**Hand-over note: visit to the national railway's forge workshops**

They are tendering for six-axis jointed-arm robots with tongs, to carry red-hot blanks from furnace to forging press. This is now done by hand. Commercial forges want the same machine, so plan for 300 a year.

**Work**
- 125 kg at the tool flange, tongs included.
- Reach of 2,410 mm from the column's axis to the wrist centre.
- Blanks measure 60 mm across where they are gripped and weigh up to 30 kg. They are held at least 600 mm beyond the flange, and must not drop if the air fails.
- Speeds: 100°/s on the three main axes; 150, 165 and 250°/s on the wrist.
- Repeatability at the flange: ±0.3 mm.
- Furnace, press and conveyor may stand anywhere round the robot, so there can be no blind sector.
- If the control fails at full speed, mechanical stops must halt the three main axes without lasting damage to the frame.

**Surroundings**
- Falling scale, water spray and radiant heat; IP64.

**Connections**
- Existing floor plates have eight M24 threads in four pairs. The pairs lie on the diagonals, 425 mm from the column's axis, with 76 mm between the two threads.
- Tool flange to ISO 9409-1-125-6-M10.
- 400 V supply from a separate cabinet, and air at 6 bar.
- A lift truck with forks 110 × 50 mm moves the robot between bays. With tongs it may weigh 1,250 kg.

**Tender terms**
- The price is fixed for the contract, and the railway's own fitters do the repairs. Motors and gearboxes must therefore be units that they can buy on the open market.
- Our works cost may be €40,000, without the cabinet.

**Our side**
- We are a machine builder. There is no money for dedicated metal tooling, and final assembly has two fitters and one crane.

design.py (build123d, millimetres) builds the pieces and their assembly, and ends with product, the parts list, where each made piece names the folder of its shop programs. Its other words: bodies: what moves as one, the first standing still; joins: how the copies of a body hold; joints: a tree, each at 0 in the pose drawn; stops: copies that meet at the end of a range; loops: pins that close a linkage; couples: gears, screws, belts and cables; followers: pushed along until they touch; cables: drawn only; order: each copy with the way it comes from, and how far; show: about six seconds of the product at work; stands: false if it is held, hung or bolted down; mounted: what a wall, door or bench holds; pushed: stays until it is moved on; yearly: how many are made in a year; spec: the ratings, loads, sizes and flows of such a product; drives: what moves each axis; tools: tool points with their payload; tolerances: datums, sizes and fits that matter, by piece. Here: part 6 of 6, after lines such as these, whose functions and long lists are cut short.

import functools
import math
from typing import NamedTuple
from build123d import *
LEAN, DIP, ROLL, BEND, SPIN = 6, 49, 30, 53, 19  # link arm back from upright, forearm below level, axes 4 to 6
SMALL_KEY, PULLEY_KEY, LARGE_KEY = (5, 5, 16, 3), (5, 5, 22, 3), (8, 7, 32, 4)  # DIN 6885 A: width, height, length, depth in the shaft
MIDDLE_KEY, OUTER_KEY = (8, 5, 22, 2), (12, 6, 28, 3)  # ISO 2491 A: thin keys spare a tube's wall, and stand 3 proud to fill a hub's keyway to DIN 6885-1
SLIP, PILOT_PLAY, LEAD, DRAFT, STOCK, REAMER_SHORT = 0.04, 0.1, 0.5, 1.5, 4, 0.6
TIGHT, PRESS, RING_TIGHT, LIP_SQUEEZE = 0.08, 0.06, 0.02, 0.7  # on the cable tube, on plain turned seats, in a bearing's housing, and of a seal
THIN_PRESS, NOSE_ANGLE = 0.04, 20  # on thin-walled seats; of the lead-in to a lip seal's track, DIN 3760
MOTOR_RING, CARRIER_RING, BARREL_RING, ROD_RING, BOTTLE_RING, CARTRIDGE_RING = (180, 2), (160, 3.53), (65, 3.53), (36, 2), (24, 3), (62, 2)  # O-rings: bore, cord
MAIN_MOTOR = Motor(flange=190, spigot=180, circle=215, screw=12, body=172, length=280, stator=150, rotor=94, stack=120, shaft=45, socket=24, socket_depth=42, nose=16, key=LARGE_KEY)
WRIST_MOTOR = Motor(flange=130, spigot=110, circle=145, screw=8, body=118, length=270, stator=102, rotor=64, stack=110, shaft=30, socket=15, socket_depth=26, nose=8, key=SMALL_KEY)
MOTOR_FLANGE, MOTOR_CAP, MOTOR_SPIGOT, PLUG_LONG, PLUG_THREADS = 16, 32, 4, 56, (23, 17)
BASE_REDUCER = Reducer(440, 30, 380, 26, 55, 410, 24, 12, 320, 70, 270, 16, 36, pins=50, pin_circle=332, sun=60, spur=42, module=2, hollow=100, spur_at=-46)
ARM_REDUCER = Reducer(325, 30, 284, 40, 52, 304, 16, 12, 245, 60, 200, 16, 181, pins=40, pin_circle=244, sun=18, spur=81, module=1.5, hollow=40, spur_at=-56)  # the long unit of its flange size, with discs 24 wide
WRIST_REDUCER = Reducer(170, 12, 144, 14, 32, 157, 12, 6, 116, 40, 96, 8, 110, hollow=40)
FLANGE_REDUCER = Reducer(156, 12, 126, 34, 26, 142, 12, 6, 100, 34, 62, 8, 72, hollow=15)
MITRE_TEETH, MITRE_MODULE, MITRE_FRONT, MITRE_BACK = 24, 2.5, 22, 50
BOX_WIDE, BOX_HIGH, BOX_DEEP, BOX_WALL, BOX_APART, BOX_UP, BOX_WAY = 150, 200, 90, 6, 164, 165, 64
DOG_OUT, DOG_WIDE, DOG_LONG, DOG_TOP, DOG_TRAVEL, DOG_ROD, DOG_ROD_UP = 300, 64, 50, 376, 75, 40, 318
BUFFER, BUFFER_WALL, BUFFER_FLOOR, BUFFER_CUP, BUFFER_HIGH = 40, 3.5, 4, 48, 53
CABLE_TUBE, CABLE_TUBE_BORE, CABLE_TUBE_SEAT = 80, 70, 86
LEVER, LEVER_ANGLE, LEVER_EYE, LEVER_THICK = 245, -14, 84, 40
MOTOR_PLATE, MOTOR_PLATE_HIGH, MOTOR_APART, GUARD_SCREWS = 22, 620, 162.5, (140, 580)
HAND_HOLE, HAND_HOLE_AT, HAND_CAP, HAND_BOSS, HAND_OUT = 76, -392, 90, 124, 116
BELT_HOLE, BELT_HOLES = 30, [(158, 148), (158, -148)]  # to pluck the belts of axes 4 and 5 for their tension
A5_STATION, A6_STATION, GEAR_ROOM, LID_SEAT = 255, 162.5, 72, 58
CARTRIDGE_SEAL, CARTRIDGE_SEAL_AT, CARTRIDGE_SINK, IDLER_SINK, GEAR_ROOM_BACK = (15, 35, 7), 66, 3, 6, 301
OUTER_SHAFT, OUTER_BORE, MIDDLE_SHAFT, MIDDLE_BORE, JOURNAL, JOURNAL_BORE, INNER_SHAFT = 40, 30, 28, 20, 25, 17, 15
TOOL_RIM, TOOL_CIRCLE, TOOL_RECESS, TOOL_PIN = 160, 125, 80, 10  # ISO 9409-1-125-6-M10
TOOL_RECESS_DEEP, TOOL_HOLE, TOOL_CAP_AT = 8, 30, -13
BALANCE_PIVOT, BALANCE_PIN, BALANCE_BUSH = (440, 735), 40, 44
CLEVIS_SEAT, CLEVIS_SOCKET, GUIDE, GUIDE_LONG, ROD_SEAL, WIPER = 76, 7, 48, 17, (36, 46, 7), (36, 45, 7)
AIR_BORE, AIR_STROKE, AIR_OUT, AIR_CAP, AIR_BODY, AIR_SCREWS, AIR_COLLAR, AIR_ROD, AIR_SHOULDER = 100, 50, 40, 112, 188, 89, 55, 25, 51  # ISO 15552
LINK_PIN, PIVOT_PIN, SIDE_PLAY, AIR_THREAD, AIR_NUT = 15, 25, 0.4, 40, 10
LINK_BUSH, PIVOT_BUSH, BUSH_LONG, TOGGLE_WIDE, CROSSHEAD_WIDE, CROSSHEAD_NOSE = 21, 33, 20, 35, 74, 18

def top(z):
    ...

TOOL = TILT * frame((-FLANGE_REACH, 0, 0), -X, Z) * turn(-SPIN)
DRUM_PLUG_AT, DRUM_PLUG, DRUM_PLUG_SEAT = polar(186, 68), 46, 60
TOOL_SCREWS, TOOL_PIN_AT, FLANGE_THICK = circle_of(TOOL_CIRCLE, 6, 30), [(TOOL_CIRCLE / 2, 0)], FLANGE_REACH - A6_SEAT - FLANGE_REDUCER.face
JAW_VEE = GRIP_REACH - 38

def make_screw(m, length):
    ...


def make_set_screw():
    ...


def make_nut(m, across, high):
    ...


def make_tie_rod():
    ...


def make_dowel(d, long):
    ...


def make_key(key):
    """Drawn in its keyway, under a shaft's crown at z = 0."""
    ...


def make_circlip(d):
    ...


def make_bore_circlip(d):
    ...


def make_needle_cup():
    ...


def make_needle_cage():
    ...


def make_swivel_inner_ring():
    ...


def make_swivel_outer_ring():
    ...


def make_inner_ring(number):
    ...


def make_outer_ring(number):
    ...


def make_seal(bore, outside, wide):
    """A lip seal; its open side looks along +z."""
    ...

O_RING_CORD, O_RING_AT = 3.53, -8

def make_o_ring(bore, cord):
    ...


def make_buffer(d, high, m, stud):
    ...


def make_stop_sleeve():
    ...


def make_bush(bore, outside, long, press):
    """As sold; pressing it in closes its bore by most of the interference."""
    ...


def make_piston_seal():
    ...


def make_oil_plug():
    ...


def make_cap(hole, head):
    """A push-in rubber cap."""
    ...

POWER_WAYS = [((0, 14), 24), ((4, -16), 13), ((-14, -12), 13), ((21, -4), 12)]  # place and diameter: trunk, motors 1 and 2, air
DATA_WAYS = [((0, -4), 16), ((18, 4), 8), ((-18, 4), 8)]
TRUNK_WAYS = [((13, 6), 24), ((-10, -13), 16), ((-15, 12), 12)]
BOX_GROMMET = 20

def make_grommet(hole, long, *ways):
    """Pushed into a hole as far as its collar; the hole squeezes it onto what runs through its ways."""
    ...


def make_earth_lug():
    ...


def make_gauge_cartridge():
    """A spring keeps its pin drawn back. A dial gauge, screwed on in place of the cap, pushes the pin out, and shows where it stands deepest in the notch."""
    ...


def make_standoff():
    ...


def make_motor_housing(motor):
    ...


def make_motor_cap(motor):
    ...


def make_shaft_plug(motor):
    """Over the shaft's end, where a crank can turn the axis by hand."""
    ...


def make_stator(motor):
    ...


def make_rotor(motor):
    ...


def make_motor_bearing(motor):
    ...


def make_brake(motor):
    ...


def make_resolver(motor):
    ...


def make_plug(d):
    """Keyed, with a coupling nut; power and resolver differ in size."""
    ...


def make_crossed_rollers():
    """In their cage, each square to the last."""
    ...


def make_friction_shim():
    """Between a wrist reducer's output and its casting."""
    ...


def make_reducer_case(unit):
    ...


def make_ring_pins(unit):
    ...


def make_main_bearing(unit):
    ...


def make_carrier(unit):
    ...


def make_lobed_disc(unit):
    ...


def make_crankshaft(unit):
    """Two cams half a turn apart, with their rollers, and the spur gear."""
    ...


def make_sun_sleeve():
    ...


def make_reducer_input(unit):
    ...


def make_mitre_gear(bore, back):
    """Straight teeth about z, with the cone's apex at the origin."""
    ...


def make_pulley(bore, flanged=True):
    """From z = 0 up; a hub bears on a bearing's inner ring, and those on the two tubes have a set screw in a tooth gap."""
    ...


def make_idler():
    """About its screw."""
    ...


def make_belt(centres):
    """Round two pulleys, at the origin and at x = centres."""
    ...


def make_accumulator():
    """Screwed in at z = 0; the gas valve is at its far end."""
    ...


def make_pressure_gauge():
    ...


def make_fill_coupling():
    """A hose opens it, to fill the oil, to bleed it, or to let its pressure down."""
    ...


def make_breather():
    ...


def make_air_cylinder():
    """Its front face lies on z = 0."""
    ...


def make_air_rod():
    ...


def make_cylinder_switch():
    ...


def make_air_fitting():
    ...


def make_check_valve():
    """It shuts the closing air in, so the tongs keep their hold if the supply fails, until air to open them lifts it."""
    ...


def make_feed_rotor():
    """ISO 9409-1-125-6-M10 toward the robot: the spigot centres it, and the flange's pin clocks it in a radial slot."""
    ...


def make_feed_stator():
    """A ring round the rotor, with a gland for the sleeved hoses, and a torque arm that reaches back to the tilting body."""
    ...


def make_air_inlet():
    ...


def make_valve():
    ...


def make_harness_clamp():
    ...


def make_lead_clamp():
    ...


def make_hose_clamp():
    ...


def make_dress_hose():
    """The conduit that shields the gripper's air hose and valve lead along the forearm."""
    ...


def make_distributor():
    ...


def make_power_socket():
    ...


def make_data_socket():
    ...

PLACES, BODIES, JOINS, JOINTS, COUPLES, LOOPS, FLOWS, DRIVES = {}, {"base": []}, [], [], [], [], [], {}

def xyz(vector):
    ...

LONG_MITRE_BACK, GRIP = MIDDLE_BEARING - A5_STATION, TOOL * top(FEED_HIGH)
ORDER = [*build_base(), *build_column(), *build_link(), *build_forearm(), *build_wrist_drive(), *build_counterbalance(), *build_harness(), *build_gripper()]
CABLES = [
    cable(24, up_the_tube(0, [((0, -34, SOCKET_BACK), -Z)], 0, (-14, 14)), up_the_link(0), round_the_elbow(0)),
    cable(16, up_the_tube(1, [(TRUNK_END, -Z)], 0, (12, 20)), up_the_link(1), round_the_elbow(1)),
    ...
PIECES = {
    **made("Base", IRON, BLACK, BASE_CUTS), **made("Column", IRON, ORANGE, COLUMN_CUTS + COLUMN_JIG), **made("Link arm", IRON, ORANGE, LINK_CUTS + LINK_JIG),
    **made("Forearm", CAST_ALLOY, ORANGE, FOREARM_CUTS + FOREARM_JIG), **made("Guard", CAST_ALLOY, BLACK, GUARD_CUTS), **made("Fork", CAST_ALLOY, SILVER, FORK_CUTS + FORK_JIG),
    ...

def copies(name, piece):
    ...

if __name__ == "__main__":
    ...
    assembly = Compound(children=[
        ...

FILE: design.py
        *copies("Main motor resolver", make_resolver(MAIN_MOTOR)),  # Main motor resolver
        *copies("Wrist motor housing", make_motor_housing(WRIST_MOTOR)),  # Wrist motor housing
        *copies("Wrist motor cap", make_motor_cap(WRIST_MOTOR)),  # Wrist motor cap
        *copies("Wrist motor shaft plug", make_shaft_plug(WRIST_MOTOR)),  # Wrist motor shaft plug
        *copies("Wrist motor stator", make_stator(WRIST_MOTOR)),  # Wrist motor stator
        *copies("Wrist motor rotor", make_rotor(WRIST_MOTOR)),  # Wrist motor rotor
        *copies("Wrist motor bearing", make_motor_bearing(WRIST_MOTOR)),  # Wrist motor bearing
        *copies("Wrist motor brake", make_brake(WRIST_MOTOR)),  # Wrist motor brake
        *copies("Wrist motor resolver", make_resolver(WRIST_MOTOR)),  # Wrist motor resolver
        *copies("Base reducer case", make_reducer_case(BASE_REDUCER)),  # Base reducer case
        *copies("Base reducer ring pins", make_ring_pins(BASE_REDUCER)),  # Base reducer ring pins
        *copies("Base reducer carrier", make_carrier(BASE_REDUCER)),  # Base reducer carrier
        *copies("Base reducer bearing", make_main_bearing(BASE_REDUCER)),  # Base reducer bearing
        *copies("Base reducer disc", make_lobed_disc(BASE_REDUCER)),  # Base reducer disc
        *copies("Base reducer crankshaft", make_crankshaft(BASE_REDUCER)),  # Base reducer crankshaft
        *copies("Base reducer sun", make_sun_sleeve()),  # Base reducer sun
        *copies("Arm reducer case", make_reducer_case(ARM_REDUCER)),  # Arm reducer case
        *copies("Arm reducer ring pins", make_ring_pins(ARM_REDUCER)),  # Arm reducer ring pins
        *copies("Arm reducer carrier", make_carrier(ARM_REDUCER)),  # Arm reducer carrier
        *copies("Arm reducer bearing", make_main_bearing(ARM_REDUCER)),  # Arm reducer bearing
        *copies("Arm reducer disc", make_lobed_disc(ARM_REDUCER)),  # Arm reducer disc
        *copies("Arm reducer crankshaft", make_crankshaft(ARM_REDUCER)),  # Arm reducer crankshaft
        *copies("Wrist reducer case", make_reducer_case(WRIST_REDUCER)),  # Wrist reducer case
        *copies("Wrist reducer carrier", make_carrier(WRIST_REDUCER)),  # Wrist reducer carrier
        *copies("Wrist reducer crossed rollers", make_crossed_rollers()),  # Wrist reducer crossed rollers
        *copies("Wrist reducer input", make_reducer_input(WRIST_REDUCER)),  # Wrist reducer input
        *copies("Flange reducer case", make_reducer_case(FLANGE_REDUCER)),  # Flange reducer case
        *copies("Flange reducer carrier", make_carrier(FLANGE_REDUCER)),  # Flange reducer carrier
        *copies("Flange reducer input", make_reducer_input(FLANGE_REDUCER)),  # Flange reducer input
        *copies("Inner ring 6005", make_inner_ring(6005)),  # Inner ring 6005
        *copies("Outer ring 6005", make_outer_ring(6005)),  # Outer ring 6005
        *copies("Inner ring 60_28", make_inner_ring("60_28")),  # Inner ring 60_28
        *copies("Outer ring 60_28", make_outer_ring("60_28")),  # Outer ring 60_28
        *copies("Inner ring 6007", make_inner_ring(6007)),  # Inner ring 6007
        *copies("Outer ring 6007", make_outer_ring(6007)),  # Outer ring 6007
        *copies("Inner ring 6008", make_inner_ring(6008)),  # Inner ring 6008
        *copies("Outer ring 6008", make_outer_ring(6008)),  # Outer ring 6008
        *copies("Inner ring 6202", make_inner_ring(6202)),  # Inner ring 6202
        *copies("Outer ring 6202", make_outer_ring(6202)),  # Outer ring 6202
        *copies("Inner ring 6302", make_inner_ring(6302)),  # Inner ring 6302
        *copies("Outer ring 6302", make_outer_ring(6302)),  # Outer ring 6302
        *copies("Inner ring 6813", make_inner_ring(6813)),  # Inner ring 6813
        *copies("Outer ring 6813", make_outer_ring(6813)),  # Outer ring 6813
        *copies("Inner ring 6816", make_inner_ring(6816)),  # Inner ring 6816
        *copies("Outer ring 6816", make_outer_ring(6816)),  # Outer ring 6816
        *copies("Needle cup", make_needle_cup()),  # Needle cup
        *copies("Needle cage", make_needle_cage()),  # Needle cage
        *copies("Set screw M5x8", make_set_screw()),  # Set screw M5x8
        *copies("Nut M10", make_nut(10, 16, 8.4)),  # Nut M10
        *copies("Inlet nut", make_nut(16, 24, 8)),  # Inlet nut
        *copies("Rod nut", make_nut(20, 30, AIR_NUT)),  # Rod nut
        *copies("Tie rod", make_tie_rod()),  # Tie rod
        *copies("Dowel 10x20", make_dowel(10, 20)),  # Dowel 10x20
        *copies("Friction shim", make_friction_shim()),  # Friction shim
        *copies("O-ring 276", make_o_ring(ARM_REDUCER.pilot - 6, O_RING_CORD)),  # O-ring 276
        *copies("O-ring 372", make_o_ring(BASE_REDUCER.pilot - 6, O_RING_CORD)),  # O-ring 372
        *copies("O-ring 180", make_o_ring(*MOTOR_RING)),  # O-ring 180
        *copies("O-ring 160", make_o_ring(*CARRIER_RING)),  # O-ring 160
        *copies("O-ring 65", make_o_ring(*BARREL_RING)),  # O-ring 65
        *copies("O-ring 62", make_o_ring(*CARTRIDGE_RING)),  # O-ring 62
        *copies("O-ring 36", make_o_ring(*ROD_RING)),  # O-ring 36
        *copies("O-ring 24", make_o_ring(*BOTTLE_RING)),  # O-ring 24
        *copies("Circlip 15", make_circlip(15)),  # Circlip 15
        *copies("Circlip 25", make_circlip(25)),  # Circlip 25
        *copies("Circlip 28", make_circlip(28)),  # Circlip 28
        *copies("Circlip 40", make_circlip(40)),  # Circlip 40
        *copies("Bore circlip 35", make_bore_circlip(35)),  # Bore circlip 35
        *copies("Bore circlip 47", make_bore_circlip(47)),  # Bore circlip 47
        *copies("Bore circlip 62", make_bore_circlip(62)),  # Bore circlip 62
        *copies("Bore circlip 68", make_bore_circlip(68)),  # Bore circlip 68
        *copies("Key 5x5x16", make_key(SMALL_KEY)),  # Key 5x5x16
        *copies("Key 5x5x22", make_key(PULLEY_KEY)),  # Key 5x5x22
        *copies("Key 8x5x22", make_key(MIDDLE_KEY)),  # Key 8x5x22
        *copies("Key 12x6x28", make_key(OUTER_KEY)),  # Key 12x6x28
        *copies("Key 8x7x32", make_key(LARGE_KEY)),  # Key 8x7x32
        *copies("Mitre gear 15", make_mitre_gear(INNER_SHAFT, MITRE_BACK)),  # Mitre gear 15
        *copies("Mitre gear 25", make_mitre_gear(JOURNAL, LONG_MITRE_BACK)),  # Mitre gear 25
        *copies("Pulley 15", make_pulley(15)),  # Pulley 15
        *copies("Pulley 15 plain", make_pulley(15, flanged=False)),  # Pulley 15 plain
        *copies("Pulley 40", make_pulley(OUTER_SHAFT)),  # Pulley 40
        *copies("Pulley 28", make_pulley(MIDDLE_SHAFT)),  # Pulley 28
        *copies("Belt 525", make_belt(MOTOR_APART)),  # Belt 525
        *copies("Belt 710", make_belt(A5_STATION)),  # Belt 710
        *copies("Seal 80x100x10", make_seal(80, 100, 10)),  # Seal 80x100x10
        *copies("Seal 35x62x7", make_seal(35, 62, 7)),  # Seal 35x62x7
        *copies("Seal 65x85x8", make_seal(65, 85, 8)),  # Seal 65x85x8
        *copies("Seal 28x47x7", make_seal(28, 47, 7)),  # Seal 28x47x7
        *copies("Seal 15x35x7", make_seal(*CARTRIDGE_SEAL)),  # Seal 15x35x7
        *copies("Seal 15x21x3", make_seal(15, 21, 3)),  # Seal 15x21x3
        *copies("Seal 36x46x7", make_seal(*ROD_SEAL)),  # Seal 36x46x7
        *copies("Wiper", make_seal(*WIPER)),  # Wiper
        *copies("Piston seal", make_piston_seal()),  # Piston seal
        *copies("Idler", make_idler()),  # Idler
        *copies("Bush 40x44x40", make_bush(BALANCE_PIN + SLIP, BALANCE_BUSH, LEVER_THICK, PRESS)),  # Bush 40x44x40
        *copies("Bush 15x21x20", make_bush(LINK_PIN, LINK_BUSH, BUSH_LONG, THIN_PRESS)),  # Bush 15x21x20
        *copies("Bush 25x33x20", make_bush(PIVOT_PIN, PIVOT_BUSH, BUSH_LONG, THIN_PRESS)),  # Bush 25x33x20
        *copies("Swivel inner ring", make_swivel_inner_ring()),  # Swivel inner ring
        *copies("Swivel outer ring", make_swivel_outer_ring()),  # Swivel outer ring
        *copies("Buffer cap", make_cap(BUFFER - 2 * BUFFER_WALL, BUFFER)),  # Buffer cap
        *copies("Buffer 20x8", make_buffer(20, 8, 5, 5.5)),  # Buffer 20x8
        *copies("Stop sleeve", make_stop_sleeve()),  # Stop sleeve
        *copies("Drum cap", make_cap(DRUM_PLUG, DRUM_PLUG + 10)),  # Drum cap
        *copies("Forearm cap", make_cap(HAND_HOLE, HAND_CAP)),  # Forearm cap
        *copies("Flange cap", make_cap(TOOL_HOLE, TOOL_HOLE + 8)),  # Flange cap
        *copies("Belt cap", make_cap(BELT_HOLE, BELT_HOLE + 8)),  # Belt cap
        *copies("Power grommet", make_grommet(BOX_WAY, BOX_GROMMET, *POWER_WAYS)),  # Power grommet
        *copies("Data grommet", make_grommet(BOX_WAY, BOX_GROMMET, *DATA_WAYS)),  # Data grommet
        *copies("Tube grommet", make_grommet(CABLE_TUBE_BORE, 12, ((0, 0), CABLE_TUBE_BORE - 5))),  # Tube grommet
        *copies("Trunk grommet", make_grommet(BOX_WAY, BOX_GROMMET, *TRUNK_WAYS)),  # Trunk grommet
        *copies("Earth lug", make_earth_lug()),  # Earth lug
        *copies("Oil plug", make_oil_plug()),  # Oil plug
        *copies("Gauge cartridge", make_gauge_cartridge()),  # Gauge cartridge
        *copies("Accumulator", make_accumulator()),  # Accumulator
        *copies("Pressure gauge", make_pressure_gauge()),  # Pressure gauge
        *copies("Fill coupling", make_fill_coupling()),  # Fill coupling
        *copies("Breather", make_breather()),  # Breather
        *copies("Air cylinder", make_air_cylinder()),  # Air cylinder
        *copies("Air cylinder rod", make_air_rod()),  # Air cylinder rod
        *copies("Cylinder switch", make_cylinder_switch()),  # Cylinder switch
        *copies("Air fitting", make_air_fitting()),  # Air fitting
        *copies("Check valve", make_check_valve()),  # Check valve
        *copies("Air inlet", make_air_inlet()),  # Air inlet
        *copies("Valve", make_valve()),  # Valve
        *copies("Feed-through rotor", make_feed_rotor()),  # Feed-through rotor
        *copies("Feed-through stator", make_feed_stator()),  # Feed-through stator
        *copies("Motor plug", make_plug(PLUG_THREADS[0])),  # Motor plug
        *copies("Resolver plug", make_plug(PLUG_THREADS[1])),  # Resolver plug
        *copies("Distributor", make_distributor()),  # Distributor
        *copies("Power socket", make_power_socket()),  # Power socket
        *copies("Data socket", make_data_socket()),  # Data socket
        *copies("Standoff", make_standoff()),  # Standoff
        *copies("Harness clamp", make_harness_clamp()),  # Harness clamp
        *copies("Lead clamp", make_lead_clamp()),  # Lead clamp
        *copies("Hose clamp", make_hose_clamp()),  # Hose clamp
        *copies("Dress hose", make_dress_hose()),  # Dress hose
        *copies("Screw M3x8", make_screw(3, 8)),  # Screw M3x8
        *copies("Screw M4x8", make_screw(4, 8)),  # Screw M4x8
        *copies("Screw M4x10", make_screw(4, 10)),  # Screw M4x10
        *copies("Screw M4x16", make_screw(4, 16)),  # Screw M4x16
        *copies("Screw M5x16", make_screw(5, 16)),  # Screw M5x16
        *copies("Screw M5x20", make_screw(5, 20)),  # Screw M5x20
        *copies("Screw M6x12", make_screw(6, 12)),  # Screw M6x12
        *copies("Screw M6x16", make_screw(6, 16)),  # Screw M6x16
        *copies("Screw M6x25", make_screw(6, 25)),  # Screw M6x25
        *copies("Screw M6x30", make_screw(6, 30)),  # Screw M6x30
        *copies("Screw M8x16", make_screw(8, 16)),  # Screw M8x16
        *copies("Screw M8x25", make_screw(8, 25)),  # Screw M8x25
        *copies("Screw M8x30", make_screw(8, 30)),  # Screw M8x30
        *copies("Screw M8x40", make_screw(8, 40)),  # Screw M8x40
        *copies("Screw M8x60", make_screw(8, 60)),  # Screw M8x60
        *copies("Screw M8x65", make_screw(8, 65)),  # Screw M8x65
        *copies("Screw M10x25", make_screw(10, 25)),  # Screw M10x25
        *copies("Screw M10x35", make_screw(10, 35)),  # Screw M10x35
        *copies("Screw M10x40", make_screw(10, 40)),  # Screw M10x40
        *copies("Screw M10x60", make_screw(10, 60)),  # Screw M10x60
        *copies("Screw M12x35", make_screw(12, 35)),  # Screw M12x35
        *copies("Screw M12x50", make_screw(12, 50)),  # Screw M12x50
        *copies("Screw M16x30", make_screw(16, 30)),  # Screw M16x30
        *copies("Screw M16x40", make_screw(16, 40)),  # Screw M16x40
        *copies("Screw M16x55", make_screw(16, 55)),  # Screw M16x55
    ])

product = {
    "name": "Six-axis foundry robot, 125 kg",
    "yearly": 300,
    "pieces": PIECES,
    "bodies": BODIES,
    "joins": JOINS,
    "joints": JOINTS,
    "loops": LOOPS,
    "couples": COUPLES,
    "followers": [{"joint": "dog", "between": ["Stop dog-1", "Stop pin-1"], "pushed": True}],
    "stops": [{"joint": "dog", "at": -DOG_TRAVEL, "between": ["Stop dog-1", "Stop sleeve-1"]}, {"joint": "dog", "at": DOG_TRAVEL, "between": ["Stop dog-1", "Stop sleeve-2"]},
              *[{"joint": "grip", "at": end, "between": ["Air cylinder rod-1", "Air cylinder-1"]} for end in (-AIR_OUT, AIR_STROKE - AIR_OUT)]],
    "drives": [*[{"joint": axis, "by": DRIVES[axis], "rated": rated, "peak": peak, "speed": speed, "brake": True, **({"with": other} if other else {})} for axis, rated, peak, speed, other in (
        ("A1", 3100, 7800, 100, ""), ("A2", 4200, 11000, 100, ""), ("A3", 4200, 11000, 100, ""), ("A4", 650, 1500, 150, ""), ("A5", 650, 1500, 165, "A4"), ("A6", 380, 900, 250, "A4"))],
        {"joint": "grip", "by": DRIVES["grip"], "rated": 4400, "peak": 4700, "speed": 200}],
    # Tongs and feed-through are part of the flange's 125 kg; so far out, axis 5 allows them a billet of 30 kg
    "tools": [{"on": "Tool flange-1", "at": xyz(TOOL.position), "payload_kg": 125}, {"on": "Finger-1", "at": xyz((GRIP * top(JAW_VEE)).position), "payload_kg": 30}],
    # The cabinet holds the six amplifiers and the two-channel stop circuit, which cuts their supply and lets all brakes close.
    # Motor rail: 3 x 400 V from each amplifier; 16 A, 40 A at the peak, to motors 1 to 3; 5 A, 16 A at the peak, to motors 4 to 6.
    # Brake rail: 24 V, 6 A from the cabinet's brake output. Valve: 24 V, 0.13 A from two of its outputs. All enter by the power socket, with earth.
    # Resolver rail: 24 V, 0.2 A by the data socket to the resolver board, which makes 5 V and 3.3 V, and reads resolvers and thermistors.
    # Motors 1 and 2 each have a lead of 13 (4 x 4 mm2 and brake) and one of 8 (resolver, thermistor) straight from the boxes.
    # Motors 3 to 6 share the trunks of 24 and 16 to the distributor. From there motor 3 has a lead of 13 (4 x 4 mm2, as in the trunk), motors 4 to 6 one of 10 (4 x 1 mm2), and each one of 7.
    # The cores of the valve, and of the two piston sensors (open, gripped; 24 V inputs), run in the trunk of 24, and by a lead of 7 from the distributor. The cabinet holds the fuses of all rails.
    # Each socket's earth goes to a screw of its own in the base, each motor's lead earths the link that carries it, and a wire of 6 mm2 bonds the link arm to the column.
    # Air at 6 bar runs by hoses of 12 through the distributor to the valve, and by two of 10 to the gripper's cylinder; one of 4 pilots its check valve.
    # Hose and lead cross the wrist in a fire sleeve of 26, and pass axis 6 in the rotary feed-through.
    "cables": CABLES,
    "order": ORDER,
    "show": [{"move": {"grip": -AIR_OUT}, "seconds": 0.4},
             {"move": {"A2": -24, "A3": 28, "A5": -4}, "seconds": 1},
             {"move": {"grip": 0}, "seconds": 0.4},
             {"move": {"A2": 0, "A3": 25, "A5": -20}, "seconds": 1},
             {"move": {"A1": 100, "A2": -30, "A3": 45, "A4": -ROLL, "A5": -19, "A6": SPIN + 180}, "seconds": 1.7},
             {"move": {"grip": -AIR_OUT}, "seconds": 0.4},
             {"move": {"A1": 0, "A2": 0, "A3": 0, "A4": 0, "A5": 0, "A6": 0, "grip": 0}, "seconds": 1.6}],
    "stands": False,
    "mounted": ["Base-1"],
    # The gripper's frame is screwed up with its pivot pins in place, and its dowel holes are then reamed through both pieces
    "tolerances": {"together": [["Side plate", "Gripper base"], ["Side plate", "Bulkhead"]],
                   "Tool flange": {"general": "ISO 2768-mK", "datums": [[-TOOL_CIRCLE / 2, 0, 0], [0, TOOL_RECESS / 2, -TOOL_RECESS_DEEP / 2]],
                                   "features": [{"at": [0, TOOL_RECESS / 2, -TOOL_RECESS_DEEP / 2], "size": "H7"},
                                                {"at": [*TOOL_PIN_AT[0], -TOOL_PIN / 2], "size": "H7", "position": 0.05}]}},
    "spec": {"grams": 1117000, "volts": 400, "ip": 64, "flows": FLOWS, "mates": [["Tool flange-1", "PCD 125"]]},
}
